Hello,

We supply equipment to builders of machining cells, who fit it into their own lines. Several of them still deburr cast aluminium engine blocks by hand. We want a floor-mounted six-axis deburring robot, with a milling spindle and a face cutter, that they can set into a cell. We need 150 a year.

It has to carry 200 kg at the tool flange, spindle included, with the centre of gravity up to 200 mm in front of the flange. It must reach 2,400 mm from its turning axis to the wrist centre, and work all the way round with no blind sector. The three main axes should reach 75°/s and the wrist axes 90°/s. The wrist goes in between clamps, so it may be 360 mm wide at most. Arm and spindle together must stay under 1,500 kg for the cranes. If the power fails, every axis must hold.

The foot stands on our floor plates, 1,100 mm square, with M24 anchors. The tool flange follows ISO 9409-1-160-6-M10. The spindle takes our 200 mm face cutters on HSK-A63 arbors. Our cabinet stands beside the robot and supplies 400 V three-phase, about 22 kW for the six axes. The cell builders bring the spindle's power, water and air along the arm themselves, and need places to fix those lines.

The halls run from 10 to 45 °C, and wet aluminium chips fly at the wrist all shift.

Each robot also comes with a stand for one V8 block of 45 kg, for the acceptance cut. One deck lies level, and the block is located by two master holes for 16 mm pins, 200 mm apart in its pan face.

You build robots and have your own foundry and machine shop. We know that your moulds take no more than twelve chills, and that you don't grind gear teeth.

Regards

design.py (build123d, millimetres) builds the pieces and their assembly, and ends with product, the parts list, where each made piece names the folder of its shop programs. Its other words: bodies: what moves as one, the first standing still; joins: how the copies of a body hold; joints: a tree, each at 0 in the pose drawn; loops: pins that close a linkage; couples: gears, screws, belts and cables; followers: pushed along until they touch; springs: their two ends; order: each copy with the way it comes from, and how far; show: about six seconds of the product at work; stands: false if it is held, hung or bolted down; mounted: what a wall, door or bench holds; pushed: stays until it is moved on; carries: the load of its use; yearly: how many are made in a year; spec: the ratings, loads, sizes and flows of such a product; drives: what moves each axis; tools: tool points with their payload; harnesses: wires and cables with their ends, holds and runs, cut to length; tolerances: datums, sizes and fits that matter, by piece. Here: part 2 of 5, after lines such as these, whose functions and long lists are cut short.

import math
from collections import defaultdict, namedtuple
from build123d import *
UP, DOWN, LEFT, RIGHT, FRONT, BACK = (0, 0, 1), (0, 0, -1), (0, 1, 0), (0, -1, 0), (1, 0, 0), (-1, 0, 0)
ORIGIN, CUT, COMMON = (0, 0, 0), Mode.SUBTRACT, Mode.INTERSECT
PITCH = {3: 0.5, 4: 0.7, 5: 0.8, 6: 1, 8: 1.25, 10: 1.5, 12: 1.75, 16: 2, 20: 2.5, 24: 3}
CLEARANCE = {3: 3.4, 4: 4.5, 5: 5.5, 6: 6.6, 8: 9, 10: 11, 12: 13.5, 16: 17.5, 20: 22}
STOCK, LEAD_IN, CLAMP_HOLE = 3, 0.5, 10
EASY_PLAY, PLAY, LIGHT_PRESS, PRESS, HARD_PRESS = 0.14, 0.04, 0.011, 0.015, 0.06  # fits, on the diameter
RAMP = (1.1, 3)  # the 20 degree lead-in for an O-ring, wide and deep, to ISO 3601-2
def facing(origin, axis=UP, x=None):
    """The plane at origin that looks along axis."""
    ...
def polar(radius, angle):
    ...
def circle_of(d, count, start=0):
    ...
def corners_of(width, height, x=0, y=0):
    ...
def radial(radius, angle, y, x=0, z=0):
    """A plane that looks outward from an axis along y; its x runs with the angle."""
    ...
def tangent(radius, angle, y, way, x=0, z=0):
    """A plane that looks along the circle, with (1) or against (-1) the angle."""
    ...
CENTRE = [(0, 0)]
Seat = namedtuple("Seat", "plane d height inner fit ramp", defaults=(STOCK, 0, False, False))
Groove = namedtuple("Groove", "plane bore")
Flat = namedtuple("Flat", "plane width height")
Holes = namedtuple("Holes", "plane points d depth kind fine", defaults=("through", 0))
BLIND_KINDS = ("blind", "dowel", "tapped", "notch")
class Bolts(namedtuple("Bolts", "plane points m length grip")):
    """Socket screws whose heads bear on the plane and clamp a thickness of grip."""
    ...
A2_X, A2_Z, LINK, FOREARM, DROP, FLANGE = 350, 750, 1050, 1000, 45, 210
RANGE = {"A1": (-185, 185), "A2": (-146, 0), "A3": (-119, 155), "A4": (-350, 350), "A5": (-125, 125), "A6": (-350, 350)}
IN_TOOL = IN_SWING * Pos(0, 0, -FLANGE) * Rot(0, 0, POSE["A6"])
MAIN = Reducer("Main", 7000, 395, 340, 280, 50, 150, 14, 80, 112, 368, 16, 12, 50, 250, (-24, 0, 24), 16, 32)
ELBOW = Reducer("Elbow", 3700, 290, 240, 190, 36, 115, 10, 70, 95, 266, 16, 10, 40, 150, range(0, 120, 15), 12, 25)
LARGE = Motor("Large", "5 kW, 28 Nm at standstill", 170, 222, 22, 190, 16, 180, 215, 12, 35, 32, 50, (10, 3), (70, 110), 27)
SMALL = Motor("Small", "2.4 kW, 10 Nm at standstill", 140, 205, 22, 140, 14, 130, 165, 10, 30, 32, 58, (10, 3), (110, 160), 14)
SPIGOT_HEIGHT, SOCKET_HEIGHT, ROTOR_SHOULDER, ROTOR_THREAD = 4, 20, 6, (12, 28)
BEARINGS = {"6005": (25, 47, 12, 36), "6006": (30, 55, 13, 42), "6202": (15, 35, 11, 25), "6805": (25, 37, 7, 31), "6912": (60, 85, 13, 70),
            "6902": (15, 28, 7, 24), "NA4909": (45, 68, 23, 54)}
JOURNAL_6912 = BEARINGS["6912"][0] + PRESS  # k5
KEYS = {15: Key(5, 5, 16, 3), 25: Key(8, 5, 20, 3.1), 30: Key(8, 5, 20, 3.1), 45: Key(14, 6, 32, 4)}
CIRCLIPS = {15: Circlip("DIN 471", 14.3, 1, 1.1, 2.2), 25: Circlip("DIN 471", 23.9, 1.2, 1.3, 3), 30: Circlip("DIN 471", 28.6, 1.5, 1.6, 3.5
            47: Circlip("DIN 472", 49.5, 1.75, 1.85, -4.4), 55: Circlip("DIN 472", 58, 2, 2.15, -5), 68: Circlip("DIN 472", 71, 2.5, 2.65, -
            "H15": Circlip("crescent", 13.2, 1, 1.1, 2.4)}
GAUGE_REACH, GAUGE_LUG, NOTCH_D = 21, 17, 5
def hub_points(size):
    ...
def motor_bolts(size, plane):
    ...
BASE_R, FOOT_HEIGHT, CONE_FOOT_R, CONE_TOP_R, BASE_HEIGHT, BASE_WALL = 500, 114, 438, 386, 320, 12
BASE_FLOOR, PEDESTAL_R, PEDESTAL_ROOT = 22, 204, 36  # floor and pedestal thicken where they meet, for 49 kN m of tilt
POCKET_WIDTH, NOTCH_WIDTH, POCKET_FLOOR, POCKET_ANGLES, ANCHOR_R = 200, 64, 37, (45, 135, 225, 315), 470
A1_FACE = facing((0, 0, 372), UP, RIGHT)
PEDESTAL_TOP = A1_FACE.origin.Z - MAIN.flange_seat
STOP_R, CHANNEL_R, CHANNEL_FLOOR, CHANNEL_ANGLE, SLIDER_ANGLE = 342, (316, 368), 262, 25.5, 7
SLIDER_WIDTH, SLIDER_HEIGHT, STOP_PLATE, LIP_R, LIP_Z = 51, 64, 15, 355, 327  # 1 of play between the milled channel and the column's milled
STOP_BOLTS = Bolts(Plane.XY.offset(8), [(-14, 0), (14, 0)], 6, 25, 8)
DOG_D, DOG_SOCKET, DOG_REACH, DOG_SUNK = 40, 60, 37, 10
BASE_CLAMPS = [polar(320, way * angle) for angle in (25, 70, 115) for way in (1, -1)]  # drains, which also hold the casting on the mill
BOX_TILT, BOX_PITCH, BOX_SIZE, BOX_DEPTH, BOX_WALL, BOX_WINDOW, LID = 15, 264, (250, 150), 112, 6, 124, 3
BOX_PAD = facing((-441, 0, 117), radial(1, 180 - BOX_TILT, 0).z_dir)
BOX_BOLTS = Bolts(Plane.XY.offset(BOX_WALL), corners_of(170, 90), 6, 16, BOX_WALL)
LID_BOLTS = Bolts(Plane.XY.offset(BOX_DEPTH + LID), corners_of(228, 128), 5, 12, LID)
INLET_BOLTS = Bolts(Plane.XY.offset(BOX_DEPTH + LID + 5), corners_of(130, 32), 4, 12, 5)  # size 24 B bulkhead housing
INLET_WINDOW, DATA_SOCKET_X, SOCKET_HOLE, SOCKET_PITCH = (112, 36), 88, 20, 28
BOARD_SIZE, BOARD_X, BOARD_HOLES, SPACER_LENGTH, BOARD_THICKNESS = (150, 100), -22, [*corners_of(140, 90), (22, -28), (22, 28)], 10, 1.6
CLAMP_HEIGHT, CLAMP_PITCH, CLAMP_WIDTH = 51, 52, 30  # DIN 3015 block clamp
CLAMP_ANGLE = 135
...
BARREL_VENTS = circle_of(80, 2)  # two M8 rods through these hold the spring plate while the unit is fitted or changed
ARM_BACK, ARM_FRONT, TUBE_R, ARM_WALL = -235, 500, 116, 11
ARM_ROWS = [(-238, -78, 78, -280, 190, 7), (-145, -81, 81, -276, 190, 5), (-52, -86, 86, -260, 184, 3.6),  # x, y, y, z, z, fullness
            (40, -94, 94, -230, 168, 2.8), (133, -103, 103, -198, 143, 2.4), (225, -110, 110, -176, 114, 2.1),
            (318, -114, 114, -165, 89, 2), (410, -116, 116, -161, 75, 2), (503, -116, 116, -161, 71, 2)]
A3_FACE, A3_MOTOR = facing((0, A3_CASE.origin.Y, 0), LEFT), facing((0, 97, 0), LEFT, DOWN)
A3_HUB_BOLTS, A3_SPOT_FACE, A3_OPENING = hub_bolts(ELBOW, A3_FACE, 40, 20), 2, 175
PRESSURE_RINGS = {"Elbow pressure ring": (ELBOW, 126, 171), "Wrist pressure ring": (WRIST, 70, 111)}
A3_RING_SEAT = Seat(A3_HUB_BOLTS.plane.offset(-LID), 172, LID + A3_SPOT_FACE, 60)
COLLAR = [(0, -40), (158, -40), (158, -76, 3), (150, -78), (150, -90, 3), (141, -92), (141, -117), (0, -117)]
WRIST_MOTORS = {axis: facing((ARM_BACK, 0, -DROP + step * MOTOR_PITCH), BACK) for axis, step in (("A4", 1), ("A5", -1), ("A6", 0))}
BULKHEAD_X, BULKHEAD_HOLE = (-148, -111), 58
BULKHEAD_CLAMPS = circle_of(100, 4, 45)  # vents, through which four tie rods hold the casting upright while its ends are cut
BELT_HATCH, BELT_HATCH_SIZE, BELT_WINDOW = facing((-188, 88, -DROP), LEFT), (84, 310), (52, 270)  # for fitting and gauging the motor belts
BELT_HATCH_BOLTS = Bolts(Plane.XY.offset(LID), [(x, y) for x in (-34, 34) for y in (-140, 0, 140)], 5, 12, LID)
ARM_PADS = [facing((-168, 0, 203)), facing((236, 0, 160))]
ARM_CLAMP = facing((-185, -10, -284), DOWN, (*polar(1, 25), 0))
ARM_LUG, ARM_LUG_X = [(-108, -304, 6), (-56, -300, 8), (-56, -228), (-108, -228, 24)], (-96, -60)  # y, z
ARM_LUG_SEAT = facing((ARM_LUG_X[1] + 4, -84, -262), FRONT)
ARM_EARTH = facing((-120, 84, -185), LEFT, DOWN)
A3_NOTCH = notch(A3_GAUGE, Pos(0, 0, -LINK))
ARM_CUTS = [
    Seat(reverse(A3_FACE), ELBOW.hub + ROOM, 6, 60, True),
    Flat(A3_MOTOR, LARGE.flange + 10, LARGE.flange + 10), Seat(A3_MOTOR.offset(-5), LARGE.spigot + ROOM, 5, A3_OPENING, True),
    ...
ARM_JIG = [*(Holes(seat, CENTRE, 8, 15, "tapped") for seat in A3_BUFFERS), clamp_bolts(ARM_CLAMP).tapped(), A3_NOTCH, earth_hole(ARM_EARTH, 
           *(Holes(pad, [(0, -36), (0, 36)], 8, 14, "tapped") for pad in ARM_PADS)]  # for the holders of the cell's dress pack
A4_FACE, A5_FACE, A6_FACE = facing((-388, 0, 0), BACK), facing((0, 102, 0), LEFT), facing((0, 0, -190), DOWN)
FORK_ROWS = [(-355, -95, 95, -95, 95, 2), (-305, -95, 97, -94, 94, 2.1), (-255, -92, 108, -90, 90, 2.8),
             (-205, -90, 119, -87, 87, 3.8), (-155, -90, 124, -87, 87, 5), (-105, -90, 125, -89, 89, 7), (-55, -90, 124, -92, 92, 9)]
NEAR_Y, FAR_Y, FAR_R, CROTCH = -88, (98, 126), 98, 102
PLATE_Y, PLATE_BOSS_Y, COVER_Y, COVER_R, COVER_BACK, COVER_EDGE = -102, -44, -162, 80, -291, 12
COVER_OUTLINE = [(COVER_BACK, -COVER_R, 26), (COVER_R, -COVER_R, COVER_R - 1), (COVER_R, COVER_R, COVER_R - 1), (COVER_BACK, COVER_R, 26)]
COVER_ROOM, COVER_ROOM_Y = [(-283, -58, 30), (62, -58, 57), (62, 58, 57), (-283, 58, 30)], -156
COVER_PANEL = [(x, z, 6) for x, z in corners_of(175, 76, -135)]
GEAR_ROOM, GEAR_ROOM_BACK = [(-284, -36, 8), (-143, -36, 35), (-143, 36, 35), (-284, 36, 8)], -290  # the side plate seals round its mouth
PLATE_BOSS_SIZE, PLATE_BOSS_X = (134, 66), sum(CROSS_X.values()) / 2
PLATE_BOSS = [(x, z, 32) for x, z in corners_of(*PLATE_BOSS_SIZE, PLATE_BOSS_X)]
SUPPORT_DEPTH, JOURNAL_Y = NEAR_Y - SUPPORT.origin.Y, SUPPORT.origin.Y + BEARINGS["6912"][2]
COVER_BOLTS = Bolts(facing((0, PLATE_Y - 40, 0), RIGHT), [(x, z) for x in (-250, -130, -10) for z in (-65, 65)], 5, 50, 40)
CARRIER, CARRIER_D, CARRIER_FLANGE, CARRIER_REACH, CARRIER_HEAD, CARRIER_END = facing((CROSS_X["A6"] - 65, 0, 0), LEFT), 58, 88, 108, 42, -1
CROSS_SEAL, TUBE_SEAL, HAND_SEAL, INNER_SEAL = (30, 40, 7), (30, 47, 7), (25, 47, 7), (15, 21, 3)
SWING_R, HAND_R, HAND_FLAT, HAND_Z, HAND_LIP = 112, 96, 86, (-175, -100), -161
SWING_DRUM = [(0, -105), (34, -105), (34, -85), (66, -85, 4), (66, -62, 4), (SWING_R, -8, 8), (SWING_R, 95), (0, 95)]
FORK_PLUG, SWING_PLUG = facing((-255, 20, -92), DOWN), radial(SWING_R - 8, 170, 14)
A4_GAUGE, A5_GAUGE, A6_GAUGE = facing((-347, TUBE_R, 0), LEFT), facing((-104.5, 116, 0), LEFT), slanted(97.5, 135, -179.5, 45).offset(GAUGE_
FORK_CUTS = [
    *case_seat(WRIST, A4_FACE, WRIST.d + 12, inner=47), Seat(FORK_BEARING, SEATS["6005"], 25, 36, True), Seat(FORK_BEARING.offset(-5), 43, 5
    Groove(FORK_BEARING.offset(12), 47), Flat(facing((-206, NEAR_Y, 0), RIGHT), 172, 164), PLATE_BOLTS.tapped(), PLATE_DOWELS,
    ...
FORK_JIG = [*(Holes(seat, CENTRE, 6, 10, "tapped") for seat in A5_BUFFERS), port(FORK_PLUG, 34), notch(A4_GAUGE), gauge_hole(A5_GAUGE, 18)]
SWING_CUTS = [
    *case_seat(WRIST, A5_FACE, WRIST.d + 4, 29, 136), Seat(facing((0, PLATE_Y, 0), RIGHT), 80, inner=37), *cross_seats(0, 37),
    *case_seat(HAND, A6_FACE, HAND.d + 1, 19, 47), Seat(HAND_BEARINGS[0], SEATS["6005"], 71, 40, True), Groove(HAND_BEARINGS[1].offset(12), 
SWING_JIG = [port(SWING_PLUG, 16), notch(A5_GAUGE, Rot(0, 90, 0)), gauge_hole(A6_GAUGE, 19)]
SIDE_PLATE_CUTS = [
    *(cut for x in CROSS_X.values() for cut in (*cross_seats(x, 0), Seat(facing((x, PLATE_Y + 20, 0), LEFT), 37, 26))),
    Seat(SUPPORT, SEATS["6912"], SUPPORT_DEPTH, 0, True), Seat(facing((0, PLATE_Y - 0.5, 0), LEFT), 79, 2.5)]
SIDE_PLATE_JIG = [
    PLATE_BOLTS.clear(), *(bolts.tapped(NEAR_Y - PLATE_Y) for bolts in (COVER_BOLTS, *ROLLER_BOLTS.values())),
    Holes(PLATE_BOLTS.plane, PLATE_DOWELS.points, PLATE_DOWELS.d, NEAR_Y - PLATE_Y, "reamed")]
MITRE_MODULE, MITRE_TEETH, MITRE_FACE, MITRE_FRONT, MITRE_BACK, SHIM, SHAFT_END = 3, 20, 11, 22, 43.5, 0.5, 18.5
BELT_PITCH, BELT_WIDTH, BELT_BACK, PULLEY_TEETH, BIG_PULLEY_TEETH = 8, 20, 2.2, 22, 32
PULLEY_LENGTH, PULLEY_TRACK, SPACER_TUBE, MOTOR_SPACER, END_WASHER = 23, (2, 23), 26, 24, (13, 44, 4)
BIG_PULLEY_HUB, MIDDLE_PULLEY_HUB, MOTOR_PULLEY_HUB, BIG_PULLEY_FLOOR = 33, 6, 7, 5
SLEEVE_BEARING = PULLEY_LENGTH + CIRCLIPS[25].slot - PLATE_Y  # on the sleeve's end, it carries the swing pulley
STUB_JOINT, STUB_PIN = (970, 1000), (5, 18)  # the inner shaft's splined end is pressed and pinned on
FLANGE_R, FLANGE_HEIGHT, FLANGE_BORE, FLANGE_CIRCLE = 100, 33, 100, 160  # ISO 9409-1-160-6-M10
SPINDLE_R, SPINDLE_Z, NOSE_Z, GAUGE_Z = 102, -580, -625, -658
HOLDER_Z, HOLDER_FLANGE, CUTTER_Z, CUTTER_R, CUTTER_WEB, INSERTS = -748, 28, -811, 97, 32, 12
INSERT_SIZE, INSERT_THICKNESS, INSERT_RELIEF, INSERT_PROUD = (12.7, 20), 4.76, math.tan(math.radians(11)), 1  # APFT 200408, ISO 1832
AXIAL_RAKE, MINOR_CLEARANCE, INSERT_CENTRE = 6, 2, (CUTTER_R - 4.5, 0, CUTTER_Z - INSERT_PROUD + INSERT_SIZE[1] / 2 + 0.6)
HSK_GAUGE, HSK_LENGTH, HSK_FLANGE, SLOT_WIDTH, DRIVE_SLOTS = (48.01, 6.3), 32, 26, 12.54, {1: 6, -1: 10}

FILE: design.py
HSK_TAPER = [((HSK_GAUGE[0] + (HSK_GAUGE[1] - z) / 10) / 2, GAUGE_Z + z) for z in (0, HSK_LENGTH)]
HSK_GROOVE = [(r, GAUGE_Z - 18 + z) for r, z in ((31.5, -4.2), (27.5, -1.9), (27.5, 1.9), (31.5, 4.2))]  # for a tool changer's gripper
HSK_UNDERCUT = [(17, GAUGE_Z + 6), (20, GAUGE_Z + 6), (20, GAUGE_Z + 17.3), (17, GAUGE_Z + 19)]  # the drawbar's jaws pull on its shoulder
HSK_NOTCHES = [(facing((26.5 * way, 0, GAUGE_Z - HSK_FLANGE / 2), (way, 0, 0), UP), width) for way, width in ((1, 16), (-1, 18))]  # clock it in a tool changer
INSERT_SEATS = [Plane(Rot(0, 0, 360 * k / INSERTS) * Pos(INSERT_CENTRE) * Rot(90 - AXIAL_RAKE, 0, -MINOR_CLEARANCE)) for k in range(INSERTS)]
TOOL_LENGTH = INSERT_PROUD - CUTTER_Z

# ---------------------------------------------------------------- Workpiece and its fixture, from the front end of the crank's axis

ENGINE_LENGTH, ENGINE_DECK, ENGINE_FLANK, ENGINE_PITCH, ENGINE_BORE, ENGINE_CAM = 503, 230, 72, 112, 98, 107
ENGINE_BORES = [-82 - k * ENGINE_PITCH for k in range(4)]
IN_ENGINE = Pos(1863, 36, IN_TOOL.position.Z - TOOL_LENGTH - 0.2 - ENGINE_DECK) * Rot(0, 0, 3)
# The block drops into a nest on a welded stand, which is anchored to the floor: it lies on its pan rails and on the lower bank's wall,
# so that one deck is level, and two pins in its master holes take the cutter's push
PAN_RAIL, FIXTURE_SHEET, POST_SIDE, POST_WALL, POST_CORNER = facing((-ENGINE_LENGTH / 2, 0, 0), (0, 1, -1)), 12, 90, 5, 7.5
NEST_WIDTH, NEST_TOP, NEST_KNEE, NEST_SHELF, NEST_BEND, NEST_ANGLE = 270, -104, ENGINE_FLANK * math.sqrt(2), 225, 12, 45
NEST_PINS, NEST_PIN_LENGTH = Holes(Plane.XY.offset(FIXTURE_SHEET), [(-100, -78), (100, -78)], 16, FIXTURE_SHEET, "reamed"), 32
# A clamp holds the block down from inside a bore of the lower bank: its heel stands on the shelf's end, and its screw pulls between heel and toe
NEST_CLAMP = facing((ENGINE_BORES[1], -ENGINE_DECK - 18, -ENGINE_FLANK))
NEST_SCREW = Bolts(Plane.XY.offset(54), CENTRE, 12, 70, 54)
NEST_THREAD = NEST_SCREW.tapped(FIXTURE_SHEET)._replace(plane=Plane(PAN_RAIL.location.inverse() * NEST_CLAMP.location))
POST_LENGTH = IN_ENGINE.position.Z - FIXTURE_SHEET * (1 + math.sqrt(2))  # to the middle of its mitre
POST_VENT = Holes(facing((0, POST_SIDE / 2, 40), LEFT), CENTRE, 5, POST_WALL)  # lets the air out in welding
IN_FIXTURE = IN_ENGINE * Pos(PAN_RAIL.origin.X, 0, -IN_ENGINE.position.Z)


# ---------------------------------------------------------------- Modelling steps, used inside a BuildPart

def outline(corners):
    """A sketch through corners (x, y) or (x, y, radius)."""
    with BuildSketch() as sketch:
        Polygon(*[corner[:2] for corner in corners], align=None)
        for x, y, *radius in corners:
            if radius:
                fillet(sketch.vertices().sort_by_distance((x, y, 0))[0], radius[0])
    return sketch.sketch


def rounded(width, height, radius, x=0, y=0):
    return [(u, v, radius) for u, v in corners_of(width, height, x, y)]


def prism(corners, z0, z1, plane=Plane.XY, mode=Mode.ADD):
    extrude(plane.offset(z0) * outline(corners), z1 - z0, dir=plane.z_dir, mode=mode)


def side(corners, y0, y1, mode=Mode.ADD):
    """An outline in x and z, extruded from y0 to y1."""
    prism(corners, -y1, -y0, Plane.XZ, mode)


def turn(profile, plane=Plane.XY, mode=Mode.ADD, start=0, arc=360):
    """A profile of (radius, height), revolved about the plane's normal."""
    section = plane.location * Rot(0, 0, start) * Plane.XZ.location * outline(profile)
    revolve(section, Axis(plane.origin, plane.z_dir), arc, mode=mode)


def band(r0, r1, z0, z1):
    return [(r0, z0), (r1, z0), (r1, z1), (r0, z1)]


def discs(d, z0, z1, plane=Plane.XY, points=CENTRE, mode=Mode.ADD):
    with Locations(*[plane.location * Pos(x, y, (z0 + z1) / 2) for x, y in points]):
        Cylinder(d / 2, abs(z1 - z0), mode=mode)


def upright(angle):
    """The plane of radius and height at that angle about z."""
    return Plane(Rot(0, 0, angle) * Plane.XZ.location)


def along_y(x=0, z=0):
    return facing((x, 0, z), LEFT)


def chamfered(profile, size=LEAD_IN):
    """An anticlockwise profile with a lead-in on each square outside corner."""
    out = []
    for a, b, c in zip(profile[-1:] + profile, profile, profile[1:] + profile[:1]):
        u, v = (Vector(b) - Vector(a)).normalized(), (Vector(c) - Vector(b)).normalized()
        square = size and b[0] > 0 and u.cross(v).Z > 0.99 and math.dist(b, c) > PLAY
        out += [(b[0] - u.X * size, b[1] - u.Y * size), (b[0] + v.X * size, b[1] + v.Y * size)] if square else [b]
    return out


def oval(x, y0, y1, z0, z1, fullness):
    """A section across x: fullness 2 is an ellipse, 8 nearly square."""
    reach = [(abs(c) ** fullness + abs(s) ** fullness) ** (-1 / fullness) for c, s in circle_of(2, 32, -90)]
    points = [(x, (y0 + y1 + (y1 - y0) * r * c) / 2, (z0 + z1 + (z1 - z0) * r * s) / 2) for r, (c, s) in zip(reach, circle_of(2, 32, -90))]
    return Face(Wire([Edge.make_spline([Vector(p) for p in points], periodic=True, parameters=list(range(33)))]))


def pitch_of(holes):
    return holes.fine or PITCH[holes.d]


def drill_depth(holes):
    """How deep a blind hole is drilled, to the shoulder of the point."""
    return holes.depth + (2.5 * pitch_of(holes) if holes.kind == "tapped" else 1)


def drill_size(holes):
    if holes.kind.startswith("tapped"):
        return round(holes.d - pitch_of(holes) + 0.01, 1)
    return round(holes.d, 1) - (0.15 if holes.kind in ("reamed", "dowel") else 0)


def hole_profile(holes):
    r, core, deep = holes.d / 2, drill_size(holes) / 2, drill_depth(holes)
    if holes.kind not in BLIND_KINDS:
        return band(0, r, -holes.depth, 0)
    point = core * math.tan(math.radians(31 if holes.kind == "blind" or holes.kind == "dowel" and holes.d > 14 else 20))
    wall = [(core, -deep), (core, -holes.depth), (r, -holes.depth)] if holes.kind == "tapped" else [(r, -deep)]
    mouth = [(r, r - NOTCH_D / 2), (NOTCH_D / 2, 0)] if holes.kind == "notch" else [(r, 0)]
    return [(0, -deep - point), *wall, *mouth, (0, 0)]


def cutters(cut):
    """The solids that a seat, groove, flat or set of holes takes away."""
    with BuildPart() as tool:
        if isinstance(cut, Flat):
            prism(corners_of(cut.width + 1, cut.height + 1), 0, 4 * STOCK)
        elif isinstance(cut, Seat):
            r, top, (wide, deep) = cut.d / 2, cut.height, RAMP if cut.ramp else (LEAD_IN, LEAD_IN)
            turn([(0, 0), (r, 0), *([(r, top - deep), (r + wide, top)] if cut.fit else [(r, top)]), (0, top)])
        elif isinstance(cut, Groove):
            discs(CIRCLIPS[cut.bore].groove, 0, CIRCLIPS[cut.bore].slot)
        else:
            turn(hole_profile(cut))
    return [cut.plane.location * Pos(x, y) * tool.part.solid() for x, y in getattr(cut, "points", CENTRE)]


def machine(*cuts):
    if cuts:
        add([solid for cut in cuts for solid in cutters(cut)], mode=CUT)


def machined(casting, *cuts):
    with BuildPart() as piece:
        add(casting)
        machine(*cuts)
    return piece.part


def turned(profile, *cuts):
    with BuildPart() as piece:
        turn(profile)
        machine(*cuts)
    return piece.part


# ---------------------------------------------------------------- Base

def cut_channel(stock):
    turn(band(CHANNEL_R[0] + stock, CHANNEL_R[1] - stock, CHANNEL_FLOOR + stock, BASE_HEIGHT), mode=CUT, start=180 - CHANNEL_ANGLE, arc=2 * CHANNEL_ANGLE)


def cast_base():
    wall, top, inside = BASE_WALL, PEDESTAL_TOP + STOCK, CONE_FOOT_R - BASE_WALL
    pad_width, pad_height = BOX_PITCH + BOX_SIZE[0] + 6, BOX_SIZE[1] + 16
    with BuildPart() as base:
        turn([(0, 4), (inside, 4), (inside + 4, -STOCK), (BASE_R, -STOCK), (BASE_R, FOOT_HEIGHT, 26),
              (CONE_FOOT_R, FOOT_HEIGHT, 5), (CONE_TOP_R, BASE_HEIGHT), (0, BASE_HEIGHT)])
        # The sloping pad for the connector boxes
        prism(corners_of(pad_width, pad_height), 0, 120, BOX_PAD, CUT)
        prism(corners_of(pad_width, pad_height), -130, 0, BOX_PAD)
        prism(rounded(*HATCH_SIZE, 16), -40, 0, HATCH)
        prism(rounded(44, 28, 8, -10), -GAUGE_REACH - 16, -GAUGE_REACH, A1_GAUGE)
        # The room for the cable loop, round the reducer's pedestal
        turn([(0, top), (PEDESTAL_R, top), (PEDESTAL_R + 4, PEDESTAL_ROOT, 16), (inside, BASE_FLOOR, 12), (inside, FOOT_HEIGHT),
              (CONE_TOP_R - wall, BASE_HEIGHT), (0, BASE_HEIGHT)], mode=CUT)
        prism(rounded(pad_width - 2 * wall, pad_height - 2 * wall, 10), -105, -wall, BOX_PAD, CUT)
        discs(BOX_WINDOW, -wall, 0, BOX_PAD, [(-BOX_PITCH / 2, 0), (BOX_PITCH / 2, 0)], CUT)
        turn([(0, 0), (PEDESTAL_R + 4 - PEDESTAL_ROOT, 0), (PEDESTAL_R - 14, BASE_SUMP.origin.Z, 20), (0, BASE_SUMP.origin.Z)], mode=CUT)
        prism(rounded(*HATCH_WINDOW, 20), -50, 0, HATCH, CUT)
        discs(32, -PLUG_BOSS, 0, BASE_PLUG)
        discs(36, -CONE_FOOT_R, PEDESTAL_R - CONE_FOOT_R + 10, BASE_PLUG, mode=CUT)  # the drain hose passes the pedestal
        # The foot ring is hollow between the anchor pockets
        for start, arc in ((7, 23), (-30, 23), (60, 60), (240, 60)):
            turn([(CONE_FOOT_R + 2, -STOCK), (BASE_R - wall, -STOCK), (BASE_R - wall, FOOT_HEIGHT - wall, 14),
                  (CONE_FOOT_R + 2, FOOT_HEIGHT - wall, 8)], mode=CUT, start=start, arc=arc)
        for angle, width in [(a, POCKET_WIDTH) for a in POCKET_ANGLES] + [(0, NOTCH_WIDTH)]:
            half = math.degrees(math.asin(width / 2 / BASE_R))
            turn(band(CONE_FOOT_R + 1, BASE_R + 5, POCKET_FLOOR, FOOT_HEIGHT + 8), mode=CUT, start=angle - half, arc=2 * half)
        # The channel of the sliding stop
        turn([(CHANNEL_R[0] - 12, CHANNEL_FLOOR - 14), (CONE_TOP_R + 5, CHANNEL_FLOOR - 14), (CONE_TOP_R - 7, BASE_HEIGHT),
              (CHANNEL_R[0] - 12, BASE_HEIGHT)], start=172 - CHANNEL_ANGLE, arc=2 * CHANNEL_ANGLE + 16)
        cut_channel(STOCK)
        run_out = band(CHANNEL_R[0] - 2, CHANNEL_R[1] + 2, CHANNEL_FLOOR - 2, BASE_HEIGHT)
        prism(run_out, 0, STOP_PLATE, upright(180 - CHANNEL_ANGLE), CUT)
        prism(run_out, -STOP_PLATE, 0, upright(180 + CHANNEL_ANGLE), CUT)
        turn(band(STOP_R - DOG_D / 2 - 3, STOP_R + DOG_D / 2 + 3, LIP_Z - DOG_REACH - 3, BASE_HEIGHT), mode=CUT)
        # The post of the trunk clamp
        edges = [(math.hypot(p.X, p.Y), p.Z) for p in (BASE_CLAMP.from_local_coords((0, y)) for y in (36, -36))]
        prism([*edges, *((r, BASE_FLOOR) for r, _ in reversed(edges))], -CLAMP_WIDTH / 2, CLAMP_WIDTH / 2, upright(CLAMP_ANGLE))
        discs(CLAMP_HOLE, 0, PEDESTAL_ROOT, points=BASE_CLAMPS, mode=CUT)
    return base.part


def make_base():
    with BuildPart() as base:
        add(cast_base())
        cut_channel(0)
        machine(*BASE_CUTS, *BASE_JIG)
    return base.part


SLIDER_R = (STOP_R - SLIDER_WIDTH / 2, STOP_R + SLIDER_WIDTH / 2)
SLIDER_ENDS = [facing((*polar(STOP_R, 90 + way * SLIDER_ANGLE), SLIDER_HEIGHT / 2), upright(90 + way * SLIDER_ANGLE).z_dir * -way) for way in (1, -1)]
SLIDER_JIG = [STOP_BOLTS._replace(plane=end.offset(STOP_BOLTS.grip)).tapped() for end in SLIDER_ENDS]
STOP_PLATE_OUTLINE, STOP_PLATE_CUTS = rounded(SLIDER_WIDTH, SLIDER_HEIGHT - 2, 4), [STOP_BOLTS.sunk(STOP_PLATE - STOP_BOLTS.grip), STOP_BOLTS.clear()]


def make_sliding_stop():
    with BuildPart() as stop:
        turn(band(*SLIDER_R, 0, SLIDER_HEIGHT), start=90 - SLIDER_ANGLE, arc=2 * SLIDER_ANGLE)
        machine(*SLIDER_JIG)
    return stop.part


def make_stop_plate():
    with BuildPart() as plate:
        prism(STOP_PLATE_OUTLINE, 0, STOP_PLATE)
        machine(*STOP_PLATE_CUTS)
    return plate.part


def cast_connector_box():
    with BuildPart() as box:
        prism(rounded(*BOX_SIZE, 10), 0, BOX_DEPTH + STOCK)
        prism(rounded(BOX_SIZE[0] - 2 * BOX_WALL, BOX_SIZE[1] - 2 * BOX_WALL, 6), BOX_WALL, BOX_DEPTH + STOCK, mode=CUT)
        discs(16, BOX_WALL, BOX_DEPTH + STOCK, points=LID_BOLTS.points)
        discs(BOX_GROMMET_D, 0, BOX_WALL, mode=CUT)
        discs(16, 0, BOX_WALL, points=[(EARTH_X, 0)], mode=CUT)
    return box.part


BOX_CUTS = [Flat(Plane.XY.offset(BOX_DEPTH), *BOX_SIZE), LID_BOLTS.tapped()]


def make_connector_box():
    return machined(cast_connector_box(), *BOX_CUTS, BOX_BOLTS.clear())


def socket_bolts(plane):
    return Bolts(plane.offset(3), corners_of(SOCKET_PITCH, SOCKET_PITCH), 3, 6, 3)


def hexagon(flats, corner):
    return [(x, y, corner) for x, y in circle_of(flats / math.cos(math.radians(30)), 6, 30)]


# Flat covers and plates: outline, windows, round holes (x, y, d) and tapped holes
Sheet = namedtuple("Sheet", "corners windows holes tapped thickness", defaults=(LID,))
LID_HOLES = [(x, y, CLEARANCE[5]) for x, y in LID_BOLTS.points]
GROMMET_D = 54
SHEETS = {
    "Power lid": Sheet(rounded(*BOX_SIZE, 10), [rounded(*INLET_WINDOW, 2)],
                       [*((x, y, CLEARANCE[4]) for x, y in INLET_BOLTS.points), *LID_HOLES], []),
    "Data lid": Sheet(rounded(*BOX_SIZE, 10), [],
                      [*LID_HOLES, (DATA_SOCKET_X, 0, SOCKET_HOLE), *((BOARD_X + x, y, CLEARANCE[3]) for x, y in BOARD_HOLES)],
                      [socket_bolts(facing((DATA_SOCKET_X, 0, LID))).tapped(LID)]),
    "Slot cover": Sheet(rounded(SLOT_SIZE[0] + 8, SLOT_SIZE[1] + 46, 30), [],
                        [(0, 0, GROMMET_D), *((x, y, CLEARANCE[6]) for x, y in SLOT_BOLTS.points)], []),
    "Base hatch": Sheet(rounded(*HATCH_SIZE, 16), [], [(x, y, CLEARANCE[6]) for x, y in HATCH_BOLTS.points], []),
    "Belt hatch": Sheet(rounded(*BELT_HATCH_SIZE, 12), [], [(x, y, CLEARANCE[5]) for x, y in BELT_HATCH_BOLTS.points], []),
    "Barrel lid": Sheet(hexagon(BARREL_FLATS, BARREL_CORNER), [], [(x, y, CLEARANCE[6]) for x, y in BARREL_BOLTS.points], []),
    "Fixture foot": Sheet(rounded(240, 240, 20), [], [(x, y, CLEARANCE[16]) for x, y in corners_of(180, 180)], [], FIXTURE_SHEET)}  # M16 anchors


def flat_cover(sheet):
    with BuildPart() as cover:
        prism(sheet.corners, 0, sheet.thickness)
        for window in sheet.windows:
            prism(window, 0, sheet.thickness, mode=CUT)
        for x, y, d in sheet.holes:
            discs(d, 0, sheet.thickness, points=[(x, y)], mode=CUT)
        machine(*sheet.tapped)
    return cover.part


def make_power_lid():
    return flat_cover(SHEETS["Power lid"])


def make_data_lid():
    return flat_cover(SHEETS["Data lid"])


def make_slot_cover():
    return flat_cover(SHEETS["Slot cover"])


def make_barrel_lid():
    return flat_cover(SHEETS["Barrel lid"])


def make_base_hatch():
    return flat_cover(SHEETS["Base hatch"])


def make_belt_hatch():
    return flat_cover(SHEETS["Belt hatch"])


def pressure_ring(size, inside, outside):
    return turned(band(inside / 2, outside / 2, 0, LID), Holes(Plane.XY.offset(LID), hub_points(size), CLEARANCE[size.hub_m], LID))


def make_elbow_pressure_ring():
    return pressure_ring(*PRESSURE_RINGS["Elbow pressure ring"])


def make_wrist_pressure_ring():
    return pressure_ring(*PRESSURE_RINGS["Wrist pressure ring"])


def make_resolver_board():
    with BuildPart() as board:
        prism(corners_of(*BOARD_SIZE), 0, BOARD_THICKNESS)
        discs(3.2, 0, BOARD_THICKNESS, points=BOARD_HOLES, mode=CUT)
    return board.part


# ---------------------------------------------------------------- Column

def neck_sections(wall):
    return [Plane.XY.offset(z - wall / 2) * outline([(NECK_BACK + wall, DRUM_Y[0] + 1 + wall, 10), (near - 1.3 * wall, DRUM_Y[0] + 1 + wall, 8),
                                                   (far - 1.3 * wall, y - wall, 100 - wall), (NECK_BACK + wall, y - wall, 40)])
            for z, near, far, y in NECK]


def flank_sections(wall, rows):
    lean = 0.12
    return [Rot(0, 0, angle) * Plane.XZ.location * outline([
        (FLANK_R + wall, DECK_Z - 6 - wall), (DECK_R - 3 - wall, DECK_Z - 6 - wall),
        (DECK_R - 3 - wall - lean * (top - DECK_Z), top - wall, 42 - wall), (FLANK_R + wall - lean / 2 * (top - DECK_Z), top - wall, 20 - wall)])
        for angle, top in rows]


def swell_sections():
    inside, back = DRUM_MOUTH_R - 10, DRUM_Y[1] - 20
    return [Pos(A2_X, 0, A2_Z) * Rot(0, -angle, 0) * outline([(inside, back), (r, back), (r, y, 20), (inside, y)]) for angle, r, y in LIP_SWELL]

def cast_column():
    wall, shoulder = COLUMN_WALL, along_y(A2_X, A2_Z)
    motor_wall = A2_MOTOR.origin.Y + STOCK
    with BuildPart() as hollows:
        loft(neck_sections(wall))
        loft(flank_sections(wall - 2, [(51, 730), *FLANK[1:-1], (180, 546)]))
        discs(2 * DRUM_R - 4, 0, 400, shoulder, mode=CUT)
    with BuildPart() as column:
        turn([(0, SKIRT_Z[0]), (SKIRT_R, SKIRT_Z[0]), (SKIRT_R, SKIRT_Z[1], 3), (DECK_R + 3, SKIRT_Z[1], 6), (DECK_R, DECK_Z, 3), (0, DECK_Z)])
        loft(neck_sections(0))
        loft(flank_sections(0, FLANK))
        turn([(0, DRUM_Y[0]), (DRUM_R, DRUM_Y[0], 4), (DRUM_R + 5, 120, 500), (DRUM_R, DRUM_Y[1], 12), (DRUM_MOUTH_R + 12, DRUM_Y[2], 4), (0, DRUM_Y[2])], shoulder)
        turn([(LUG_R[0], LUG_Y), (LUG_R[1], LUG_Y, 3), (LUG_R[1], DRUM_Y[0]), (DRUM_R + 2, 115), (LUG_R[0], 80)], shoulder,
             start=-LUG_ANGLES[1], arc=LUG_ANGLES[1] - LUG_ANGLES[0])
        turn(band(*DRUM_COLLAR, LUG_Y, DRUM_Y[0] + 2), shoulder)
        loft(swell_sections())
        # The two cheeks that carry the counterbalance
        side(BRACKET, *BRACKET_Y)
        side([(-168, 326), (20, 326), (-70, 384, 100), (-150, 470), (-168, 470)], BRACKET_Y[1] - 1, -330)
        side([(-152, 320), (-50, 320), (-100, 385, 10), (-152, 425, 8)], BRACKET_Y[0] + 17, -DECK_R, CUT)  # cored from below
        side(WEB, *WEB_Y)
        side(APRON, KNEE_Y[0], WEB_Y[0] + 5)
        side(KNEE, *KNEE_Y)
        discs(84, WEB_BOSS_Y, WEB_Y[1], along_y(TRUNNION_X, TRUNNION_Z))
        side([(-415, 412), (-164, 412), (-164, 450), (-415, 450)], BRACKET_Y[1] - 18, BRACKET_Y[1] - 2)
        # Hollow underneath, with a lip that keeps the sliding stop in its channel
        turn([(0, SKIRT_Z[0]), (LIP_R, SKIRT_Z[0]), (LIP_R, SKIRT_Z[1] + 2), (DECK_R - wall, SKIRT_Z[1] + 6, 5),
              (DECK_R - wall, DECK_Z - wall, 8), (0, DECK_Z - wall)], mode=CUT)
        add(hollows.part, mode=CUT)
        turn([(0, motor_wall), (150, motor_wall), (165, motor_wall - 20), (DRUM_R - wall, motor_wall - 20, 10), (DRUM_R - wall, DRUM_Y[1] - 6, 10),
              (DRUM_MOUTH_R, DRUM_Y[2] - 10), (DRUM_MOUTH_R, 400), (0, 400)], shoulder, CUT)
        discs(60, 0, motor_wall, shoulder, mode=CUT)
        discs(84, 150, 270, facing((A2_X, A2_MOTOR.origin.Y + 86, A2_Z), BACK), mode=CUT)  # cable window
        # Bosses and seats of the hoist rings
        turn(band(DRUM_MOUTH_R, DRUM_R - wall + 2, DRUM_HOIST.origin.Y - 32, DRUM_HOIST.origin.Y + 32), shoulder, start=-138, arc=21)
        discs(HOIST_SEAT, 0, 40, DRUM_HOIST, mode=CUT)
        discs(HOIST_SEAT, -38, 0, FLANK_HOIST)
        prism(rounded(CLAMP_WIDTH, 72, 6), -20, 0, DRUM_CLAMP)
        # The gear housing, its motor pad, its ribs, and the slab that carries the shoulder's moment to it
        boss = A1_FACE.origin.Z - 9
        discs(MAIN.hub + 30, boss, DECK_Z - 1)
        discs(190, boss, DECK_Z - 1, points=[(0, A1_MOTOR.origin.Y)])
        prism(rounded(LARGE.flange, LARGE.flange, 14), 11 - PINION_DROP, STOCK, A1_MOTOR)
        turn([(150, boss + 2), (240, boss + 2), (DECK_R - 6, boss + 28), (DECK_R - 6, DECK_Z - 3), (150, DECK_Z - 3)], start=-35, arc=95)
        for angle in (100, 135, 190, 230, 275):
            prism(corners_of(DECK_R - 156, 12, (DECK_R + 144) / 2), boss + 8, DECK_Z - 2, facing(ORIGIN, UP, (*polar(1, angle), 0)))
        discs(DOG_BOSS, LIP_Z - DECK_Z + 2, STOCK, DOG_SEAT)
        discs(22, -GAUGE_LUG, 0, A1_GAUGE)
        discs(30, DECK_Z - A1_FACE.origin.Z, A2_Z, A1_FACE, [DRUM_FLUTE], CUT)
        discs(26, STOCK, 32, FLUTED_BOLT.plane, [DRUM_FLUTE], CUT)
        prism(rounded(*SLOT_SIZE, 26), -wall, 0, SLOT, CUT)
        discs(CLAMP_HOLE, *SKIRT_Z, points=SKIRT_CLAMPS, mode=CUT)
    return column.part


def make_column():
    return machined(cast_column(), *COLUMN_CUTS, FLUTED_BOLT.sunk(STOCK), FLUTED_BOLT.clear(), *TRUNNION_CUTS, *COLUMN_JIG)


# ---------------------------------------------------------------- Link arm

def link_beam(wall):
    """The bowed box beam, or with a wall the room inside it."""
    head, foot = HEAD_R - wall, FOOT_HALF - wall
    flank = [(half - wall, z) for z, half in LINK_WIDTHS]
    with BuildPart() as beam:
        with BuildSketch(Plane.XZ):
            with BuildLine():
                Spline((foot, -80), *flank, (head, LINK), tangents=((0, 1), (0, 1)))
                mirror(about=Plane.YZ)
                ThreePointArc((head, LINK), (0, LINK + head), (-head, LINK))
                Line((-foot, -80), (foot, -80))
            make_face()
        extrude(amount=400)
        with BuildSketch(Plane.YZ):
            with BuildLine():
                outer = Spline(*[(y + wall, z) for y, z in LINK_OUTER])
                inner = Spline(*[(y - wall, z) for y, z in LINK_INNER])
                Line(outer @ 0, inner @ 0)
                Line(outer @ 1, inner @ 1)
            make_face()
        extrude(amount=250, both=True, mode=COMMON)
        fillet([e for e in beam.edges() if e.geom_type != GeomType.LINE and e.length > 420], LINK_EDGE - wall / 2)
        # The beam ends at the axis, but for the ear that carries the rod pin
        side([(220, -100), (220, wall - 16), (20, wall - 10, 200), (-80, wall - 30, 30), (-112, wall - 76, 30), (-192, wall - 76, 50), (-220, 10), (-220, -100)],
             -400, 0, CUT)
    return beam.part


def rod_slot(wall):
    """What the counterbalance's rod sweeps, as seen from the link arm."""
    return [(PIN_X + 56 + wall, PIN_Z + 8, 40), (-31 + wall, -215), (-260, -215), (-260, 200 + 2 * wall)]


def cast_link_arm():
    wall, hub, head = LINK_WALL, along_y(), along_y(0, LINK)
    hub_face, head_face = A2_CASE.origin.Y - MAIN.flange_seat + STOCK, A3_CASE.origin.Y - ELBOW.flange_seat + STOCK
    slot_y = [BALANCER_Y + way * (EYE_WIDTH / 2 + 3) for way in (-1, 1)]
    with BuildPart() as room:
        discs(2 * (HUB_R - wall - 4), HUB_Y[0] + wall, HUB_Y[1] + 10, hub)
        side(rod_slot(wall), -400, 0, CUT)
        add(link_beam(wall))
        side(corners_of(400, 400, 0, HEAD_POCKET_Z - wall + 200), -400, 0, CUT)
        side(rod_slot(wall), slot_y[0] - wall, slot_y[1] + wall, CUT)
        discs(2 * HUB_R + 6, HUB_Y[1] + 10, 0, hub, mode=CUT)
        discs(76, -400, 0, along_y(PIN_X, PIN_Z), mode=CUT)
    with BuildPart() as link:
        # Heel, hub and skirt are one round, into which the beam's flank runs
        turn([(0, HUB_Y[0]), (HUB_R, HUB_Y[0]), (HUB_R, hub_face), (HUB_RIM_R, HUB_RIM_Y), (0, HUB_RIM_Y)], hub)
        side(rod_slot(0), -400, HUB_Y[1], CUT)
        add(link_beam(0))
        discs(2 * ELBOW_HUB_R, HEAD_POCKET_Y + 2, head_face, head)
        side(HEAD_POCKET, -400, HEAD_POCKET_Y, CUT)
        rim = [e for e in link.edges(Select.LAST) if e.geom_type == GeomType.BSPLINE]
        fillet([e for e in link.edges(Select.LAST) if abs(e.center().Y - HEAD_POCKET_Y) < 0.01], 8)
        fillet(rim, POCKET_RIM)
        # Pads and bosses of the outer face, and the two sighting fins
        for z, face in LINK_PADS:
            side(rounded(130, 36, 3, 0, z), face, face + 32)
        discs(28, -LINK_BOSS_Y - 26, -LINK_BOSS_Y, Plane.XZ, LINK_BOSSES)
        prism([(-38, -12), (38, -12), (20, 30, 6), (-20, 30, 6)], -9, 9, Plane(radial(HEAD_R, 68, -232, z=LINK).location * Rot(90, 0, 0)))
        prism([(-40, -12), (18, -12), (18, 48, 12), (-12, 48, 12)], -8, 8, Plane(radial(HUB_R, -50, -92).location * Rot(90, 0, 0)))
        for seat in LINK_CLAMPS:
            prism(rounded(CLAMP_WIDTH, 72, 6), -24, 0, seat)
        discs(20, -14, 0, LINK_EARTH)
        discs(PIN_D + 8, -10, 0, PIN_SEAT)
        for seat in LINK_PLUGS[:-1]:
            discs(PORT_BOSS, -40, STOCK, seat)
        for end_wall, depth in OIL_WELLS:
            prism(rounded(WELL_WIDTH, depth, 5), -WELL_LENGTH, 0, end_wall, CUT)
        # Lugs of the two zeroing cartridges
        turn(band(HUB_R - 2, LUG_R[1] - 8, A2_GAUGE.origin.Y, A2_GAUGE.origin.Y + A2_GAUGE_LUG), hub, start=-A2_GAUGE_ANGLE - 4, arc=16)
        turn(band(HUB_R - 2, LUG_R[1] - 8, 0, A2_GAUGE.origin.Y), hub, start=6 - A2_GAUGE_ANGLE, arc=6)
        prism(rounded(50, 28, 10, -12), -GAUGE_LUG, 0, A3_GAUGE)
        # Dogs that meet the buffers of A2 and A3
        for face, way in A2_DOGS:
            start = -max(face, face + way * A2_DOG_ANGLE)
            turn(A2_DOG, hub, start=start, arc=A2_DOG_ANGLE)
        for face, way in A3_DOGS:
            start = -max(face, face + way * A3_DOG_ANGLE)
            turn([(A3_STOP_R - 22, -176), (A3_STOP_R + 48, -176), (A3_STOP_R + 48, -118, 14), (A3_STOP_R - 22, -118, 14)], head, start=start, arc=A3_DOG_ANGLE)
        add(room.part, mode=CUT)
        side(rod_slot(0), *slot_y, CUT)
        discs(70, 110, 185, Plane.XZ, LINK_WINDOWS, CUT)
    return link.part


def make_link_arm():
    return machined(cast_link_arm(), *LINK_CUTS, *LINK_JIG)


# ---------------------------------------------------------------- Counterbalance

def band_sections(wall):
    return [Plane.XY.offset(z * BAND_WIDTH) * outline(hexagon(flats - 2 * wall, BARREL_CORNER - wall))
            for z, flats in ((-0.8, BARREL_FLATS - 2), (-0.5, BAND_FLATS), (0.5, BAND_FLATS), (0.8, BARREL_FLATS - 2))]


def cast_barrel():
    back, front = BARREL_Z[0] - STOCK, BARREL_Z[1]
    with BuildPart() as barrel:
        prism(hexagon(BARREL_FLATS, BARREL_CORNER), back, front)
        fillet(barrel.edges().group_by(Axis.Z)[-1], 10)
        loft(band_sections(0), ruled=True)
        loft(band_sections(BARREL_WALL + 2), ruled=True, mode=CUT)
        prism(hexagon(BARREL_FLATS - 2 * BARREL_WALL, BARREL_CORNER - BARREL_WALL), back, FRONT_WALL, mode=CUT)
        discs(GUIDE_BOSS, front - GUIDE_SEAT[1], FRONT_WALL)
        for face in BARREL_PIVOTS:
            discs(76, TRUNNION_BOSS[0] - TRUNNION_BOSS[1], 0, face)
            prism(rounded(*TRUNNION_PAD, 10), -BARREL_WALL, STOCK, face)
            discs(PIVOT_BEARING[1] - 2 * STOCK, STOCK - TRUNNION_DEPTH, STOCK, face, mode=CUT)
        discs(20, back, back + 30, points=BARREL_BOLTS.points)
        discs(CLAMP_HOLE, front - GUIDE_SEAT[1], front, points=BARREL_VENTS, mode=CUT)
    return barrel.part


def make_barrel():
    return machined(cast_barrel(), *BARREL_CUTS, BARREL_BOLTS.tapped())


EYE_OUTLINE = [(-EYE_R, -EYE_NECK, 4), (EYE_R, -EYE_NECK, 4), (EYE_R, EYE_R, EYE_R - 1), (-EYE_R, EYE_R, EYE_R - 1)]
EYE_FACES = [facing((0, 0, way * EYE_WIDTH / 2), (0, 0, way)) for way in (1, -1)]
EYE_CUTS = [*(Seat(face.offset(-PIVOT_DEPTH), PIVOT_BEARING[1] - PRESS, PIVOT_DEPTH, 0, True) for face in EYE_FACES),
            Seat(EYE_FACES[0].offset(PIVOT_DEPTH - EYE_WIDTH - 1), PIN_D + 6, EYE_WIDTH - 2 * PIVOT_DEPTH + 1)]
EYE_JIG = [Holes(facing((0, -EYE_NECK, 0), RIGHT), CENTRE, ROD_THREAD, 35, "tapped")]


def make_rod_eye():
    with BuildPart() as eye:
        prism(EYE_OUTLINE, -EYE_WIDTH / 2, EYE_WIDTH / 2)
        machine(*EYE_CUTS, *EYE_JIG)
    return eye.part


def coil(wire, outside, _, step):
    return turned(band(outside / 2 - wire, outside / 2, 0, SPRING_LENGTH - 2 * step))


def make_outer_spring():
    return coil(*SPRINGS["Outer spring"])


def make_middle_spring():
    return coil(*SPRINGS["Middle spring"])


def make_inner_spring():
    return coil(*SPRINGS["Inner spring"])


# ---------------------------------------------------------------- Forearm

def cast_forearm():
    wall, elbow, tube = ARM_WALL, along_y(), facing((0, 0, -DROP), FRONT)
    stop = Plane(Rot(0, -A3_STOP_ANGLE, 0) * Plane.XZ.location)
    with BuildPart() as room:
        loft([oval(x, y0 + wall, y1 - wall, z0 + wall, z1 - wall, n) for x, y0, y1, z0, z1, n in ARM_ROWS])
        prism(corners_of(400, 700), ARM_BACK + 14, ARM_FRONT - 28, tube, COMMON)
        for seat in WRIST_MOTORS.values():
            discs(28, -28, 0, seat, motor_bolts(SMALL, seat).points, CUT)
        prism(corners_of(200, 110), *BULKHEAD_X, tube, CUT)
        prism(rounded(CLAMP_WIDTH, 72, 6), -22, 0, ARM_CLAMP, CUT)
        discs(280, -130, A3_HUB_BOLTS.plane.origin.Y + A3_SPOT_FACE, elbow, mode=CUT)
        prism(rounded(LARGE.flange + 4, LARGE.flange + 4, 14), -32, 10, A3_MOTOR, CUT)
    with BuildPart() as arm:
        loft([oval(*row) for row in ARM_ROWS])
        turn(COLLAR, elbow)
        prism(rounded(LARGE.flange + 8, LARGE.flange + 8, 14), -45, STOCK, A3_MOTOR)
        for seat in WRIST_MOTORS.values():
            discs(24, -30, STOCK, seat, motor_bolts(SMALL, seat).points)
        # The stop block, cored from its hidden side
        near, far = polar(A3_STOP_R - 26, A3_STOP_SPREAD), polar(A3_STOP_R + 26, A3_STOP_SPREAD)
        half = [(149, 92), (165, 92), (172, 58), near, far, (far[0] + 4, 52), (286, 52)]
        prism(half + [(x, -y) for x, y in reversed(half)], 85, 155, stop)
        prism([(135, -50), (245, -50), (279, -39), (279, 39), (245, 50), (135, 50)], 20, 116, stop)
        prism(rounded(92, 56, 10, 222), 30, 140, stop, CUT)
        # Pads for equipment, and the lug and the hook for a dress pack
        prism(ARM_LUG, *ARM_LUG_X, facing(ORIGIN, FRONT))
        prism(rounded(44, 62, 21), -6, 0, ARM_LUG_SEAT)
        prism(rounded(56, 112, 6), -38, 0, ARM_PADS[0])
        prism(rounded(44, 104, 21), -90, 0, ARM_PADS[1])
        prism(rounded(CLAMP_WIDTH, 72, 6), -22, 0, ARM_CLAMP)
        turn(band(62, 80, -22, 22), facing((40, 22, -290), FRONT), start=70, arc=110)
        turn([(0, -84), (16, -84), (11, 0), (0, 0)], A3_NOTCH.plane)  # carries the notch of A3
        discs(20, -14, 0, ARM_EARTH)
        turn([(0, -6), (9, -6), (9, 9, 4), (0, 9)], facing((310, 50, 65), (0, 1, 2)))
        prism(rounded(*BELT_HATCH_SIZE, 12), -18, STOCK, BELT_HATCH)
        add(room.part, mode=CUT)
        prism(rounded(*BELT_WINDOW, 16), -24, STOCK, BELT_HATCH, CUT)
        discs(ELBOW.body + 8, -130, A3_FACE.origin.Y - 6, elbow, mode=CUT)
        discs(60, -70, 0, elbow, mode=CUT)
        discs(A3_OPENING, -50, STOCK, A3_MOTOR, mode=CUT)
        for seat in WRIST_MOTORS.values():
            discs(120, -20, STOCK, seat, mode=CUT)
        discs(BULKHEAD_HOLE, *BULKHEAD_X, tube, mode=CUT)
        discs(CLAMP_HOLE, *BULKHEAD_X, tube, BULKHEAD_CLAMPS, CUT)
        discs(168, ARM_FRONT - 30, ARM_FRONT + STOCK, tube, mode=CUT)
    return arm.part


def make_forearm():
    return machined(cast_forearm(), A3_RING_SEAT, *ARM_CUTS, *ARM_JIG)


# ---------------------------------------------------------------- Wrist

def crotch(wall):
    """What the swing housing sweeps between its two limits."""
    limit = math.radians(180 - RANGE["A5"][1])
    apex = -(CROTCH + wall) / math.sin(limit)
    return [(apex, 0, 20), (apex - 130 / math.tan(limit), -130), (120, -130), (120, 130), (apex - 130 / math.tan(limit), 130)]


def cast_fork():
    with BuildPart() as room:
        prism(rounded(146, 124, 30, 13), GEAR_ROOM_BACK, -140, facing(ORIGIN, FRONT))
        side(crotch(18), -100, 100, CUT)
        side(GEAR_ROOM, -100, 40)
    with BuildPart() as fork:
        loft([oval(*row) for row in FORK_ROWS])
        side(rounded(170, 2 * COVER_R - 4, 24, COVER_BACK + 88), FORK_ROWS[0][1] - 1, -20)  # the casting stands on this pad
        side(crotch(0), -130, FAR_Y[0], CUT)
        turn([(0, FAR_Y[0]), (FAR_R, FAR_Y[0]), (FAR_R - 2, FAR_Y[1] + STOCK), (0, FAR_Y[1] + STOCK)], along_y())
        discs(26, -14, 0, FORK_PLUG)
        discs(CARRIER_FLANGE, CARRIER_REACH - 20, CARRIER_REACH + STOCK, CARRIER)
        add(room.part, mode=CUT)
        discs(36, -100, 0, A4_FACE, mode=CUT)
    return fork.part


def make_fork():
    return machined(cast_fork(), *FORK_CUTS, *FORK_JIG)


def cast_swing_housing():
    axis = along_y()
    with BuildPart() as room:
        turn([(0, -58), (54, -58, 6), (SWING_R - 14, -4, 6), (SWING_R - 14, 24, 6), (68, 24), (68, 40), (0, 40)], axis)
        prism(rounded(128, 68, 10, 0, -14), HAND_Z[1] - 14, -30)
        discs(68, -70, PLATE_BOSS_Y, axis, mode=CUT)
        discs(66, -130, -50, mode=CUT)
        discs(36, -16, 10, SWING_PLUG, mode=CUT)
    with BuildPart() as housing:
        turn([(0, HAND_Z[0]), (HAND_R - 1, HAND_Z[0]), (HAND_R - 1, HAND_LIP), (HAND_R, HAND_LIP + 1), (HAND_R, HAND_Z[1], 4), (0, HAND_Z[1])])
        prism(corners_of(2 * SWING_R, 2 * HAND_FLAT), *HAND_Z, mode=COMMON)
        prism(rounded(104, 12, 3, 0, 2 - HAND_FLAT), HAND_Z[0], HAND_LIP)
        turn(SWING_DRUM, axis)
        prism([(84, -30, 6), (84, 40, 6), (56, 66, 6), (-56, 66, 6), (-84, 40, 6), (-84, -30, 6), (-66, -63, 6), (66, -63, 6)], HAND_Z[1] - 2, -28)
        prism([(-64, 50), (-8, 50), (-8, SWING_R), (-64, SWING_R - 8, 4)], -11, 11, tangent(0, 72, 0, -1))  # sighting fin
        prism([(-8, -156), (48, -156), (48, -92, 27), (-8, -92, 27)], 74, HAND_R + 1, facing(ORIGIN, FRONT))
        prism(rounded(22, 34, 8, 0, -7), -26, 0, A6_GAUGE)
        discs(2 * SWING_R + 40, HAND_Z[0] - 20, HAND_Z[0], mode=CUT)
        add(room.part, mode=CUT)
        discs(24, 0, 12, SWING_PLUG, mode=CUT)
        discs(37, -110, 0, axis, mode=CUT)
        discs(40, HAND_Z[0], 0, mode=CUT)
    return housing.part


def make_swing_housing():
    with BuildPart() as housing:
        add(cast_swing_housing())
        machine(*SWING_CUTS, *SWING_JIG)
        turn(band(JOURNAL_6912 / 2, 40, PLATE_Y, JOURNAL_Y), along_y(), CUT)  # the support bearing's journal
    return housing.part


def cast_side_plate():
    with BuildPart() as plate:
        side(COVER_OUTLINE, PLATE_Y - STOCK, NEAR_Y + STOCK)
        side(rounded(PLATE_BOSS_SIZE[0] + STOCK, PLATE_BOSS_SIZE[1] + STOCK, 33, PLATE_BOSS_X), NEAR_Y, PLATE_BOSS_Y + STOCK)
        fillet(plate.faces().filter_by(Axis.Y).sort_by(Axis.Y)[1].inner_wires()[0].edges(), 4)
    return plate.part


def make_side_plate():
    with BuildPart() as plate:
        side(COVER_OUTLINE, PLATE_Y, NEAR_Y)
        side(PLATE_BOSS, NEAR_Y, PLATE_BOSS_Y)
        machine(*SIDE_PLATE_CUTS, *SIDE_PLATE_JIG)
    return plate.part


def cast_belt_cover():
    with BuildPart() as cover:
        side(COVER_OUTLINE, COVER_Y, PLATE_Y + STOCK)
        fillet(cover.edges().group_by(Axis.Y)[0], COVER_EDGE)
        side(COVER_PANEL, COVER_Y, COVER_Y + 2, CUT)
        side(COVER_ROOM, COVER_ROOM_Y, PLATE_Y + STOCK, CUT)
    return cover.part


COVER_CUTS = [Flat(facing(((COVER_BACK + COVER_R) / 2, PLATE_Y, 0), LEFT), COVER_R - COVER_BACK, 2 * COVER_R),
              COVER_BOLTS.sunk(20), COVER_BOLTS.clear()]


def make_belt_cover():
    return machined(cast_belt_cover(), *COVER_CUTS)


# ---------------------------------------------------------------- Turned pieces: anticlockwise profiles of (radius, height)

def pulley_radius(teeth):
    return round((teeth * BELT_PITCH / math.pi - 1.37) / 2, 2)


def pulley_profile(inside, hub_d=0, hub=0, teeth=PULLEY_TEETH):
    """One flange, so that the belt slides on; inside: the bore, from the toothed end to the hub's."""
    r, low = pulley_radius(teeth), PULLEY_TRACK[0]
    foot = [(hub_d / 2, -hub), (hub_d / 2 + (0 if hub else 1), 0.5), (r + 3, 0.5)] if hub_d else [(r + 3, 0)]
    return [*foot, (r + 3, low), (r, low), (r, PULLEY_LENGTH), *inside]


def plain_pulley(bore, hub_d, hub=0):
    return pulley_profile([(bore / 2, PULLEY_LENGTH), (bore / 2, -hub)], hub_d, hub)

def slot(below, above, clip, z):
    """A circlip's groove from z upward, between walls of those radii."""
    return [(below, z), (clip.groove / 2, z), (clip.groove / 2, z + clip.slot), (above, z + clip.slot)]


def spans(size):
    """A shaft's steps as finished diameter, start and end: seats are k5, a spline's tips clear the socket."""
    starts = [size.start, *(end for _, end in size.steps)]
    over = dict.fromkeys(KEYS, PRESS) | {15: LIGHT_PRESS}
    return [(d - 0.1 if k == size.spline else d + over.get(d, 0), start, end) for k, ((d, end), start) in enumerate(zip(size.steps, starts))]


def shaft_profile(size):
    """With a lead-in on each end and step; a hollow shaft in a gear room has a seat for the inner seal."""
    bore, start, (_, seal, wide) = size.bore / 2, size.start, INNER_SEAL
    mouth = [(bore, start + wide), (seal / 2, start + wide), (seal / 2, start)] if bore and start == SHAFT_END else [(bore, start)]
    profile = chamfered([*((d / 2, z) for d, *ends in spans(size) for z in ends), (bore, size.steps[-1][1]), *mouth])
    for d, face, way in size.clips:
        clip = CIRCLIPS[d]
        profile = [(r, z) for r, z in profile if z != face or 2 * r < clip.groove]
        k = next(k for k, (_, z) in enumerate(profile) if z > face)
        profile[k:k] = slot(profile[k - 1][0], profile[k][0], clip, min(face, face + way * clip.slot))
    return profile


def mitre_point(distance, height):
    """Radius and height of a point at that cone distance, so many modules above the pitch cone."""
    rise = height * MITRE_MODULE * distance / MITRE_CONE
    return round((distance + rise) / math.sqrt(2), 2), round((distance - rise) / math.sqrt(2), 2)


def mitre_profile(bore, hub):
    toe, heel = mitre_point(MITRE_CONE - MITRE_FACE, 1), mitre_point(MITRE_CONE, 1)
    back = mitre_point(MITRE_CONE, -2.2)
    return [(bore / 2, MITRE_FRONT), (sum(toe) - MITRE_FRONT, MITRE_FRONT), toe, heel, back, (hub / 2, back[1]), (hub / 2, MITRE_BACK), (bore / 2, MITRE_BACK)]


def stub_pin_hole(d):
    return Holes(facing((d / 2, 0, sum(STUB_JOINT) / 2), FRONT), CENTRE, STUB_PIN[0], d, "reamed")


MITRE_CONE = MITRE_MODULE * MITRE_TEETH / math.sqrt(2)
NIPPLE_SEAT, EYE_DEPTH = Plane.XY.offset(-14), BALANCER_Y - PIN_SEAT.origin.Y - PIN_SUNK
SWING_PULLEY_FLOOR, BIG_PULLEY_CLIP = SLEEVE_BEARING + BEARINGS["6805"][2] + PLATE_Y - SPACER_TUBE, BIG_PULLEY_FLOOR + BEARINGS["6006"][2]
FLANGE_SEAM = [(FLANGE_R, 14), (FLANGE_R - 1.5, 14), (FLANGE_R - 1.5, 16), (FLANGE_R, 16)]
BUSH_FLOORS = -PIVOT_SEAL[2] - BUSH[2], BUSH[2] - GUIDE_LENGTH
PINION_R, PINION_LENGTH = SPUR_MODULE * (PINION_TEETH + 2) / 2, PINION_DROP - ROTOR_SHOULDER
A4_WALL = A4_FACE.origin.X + FOREARM - ARM_FRONT
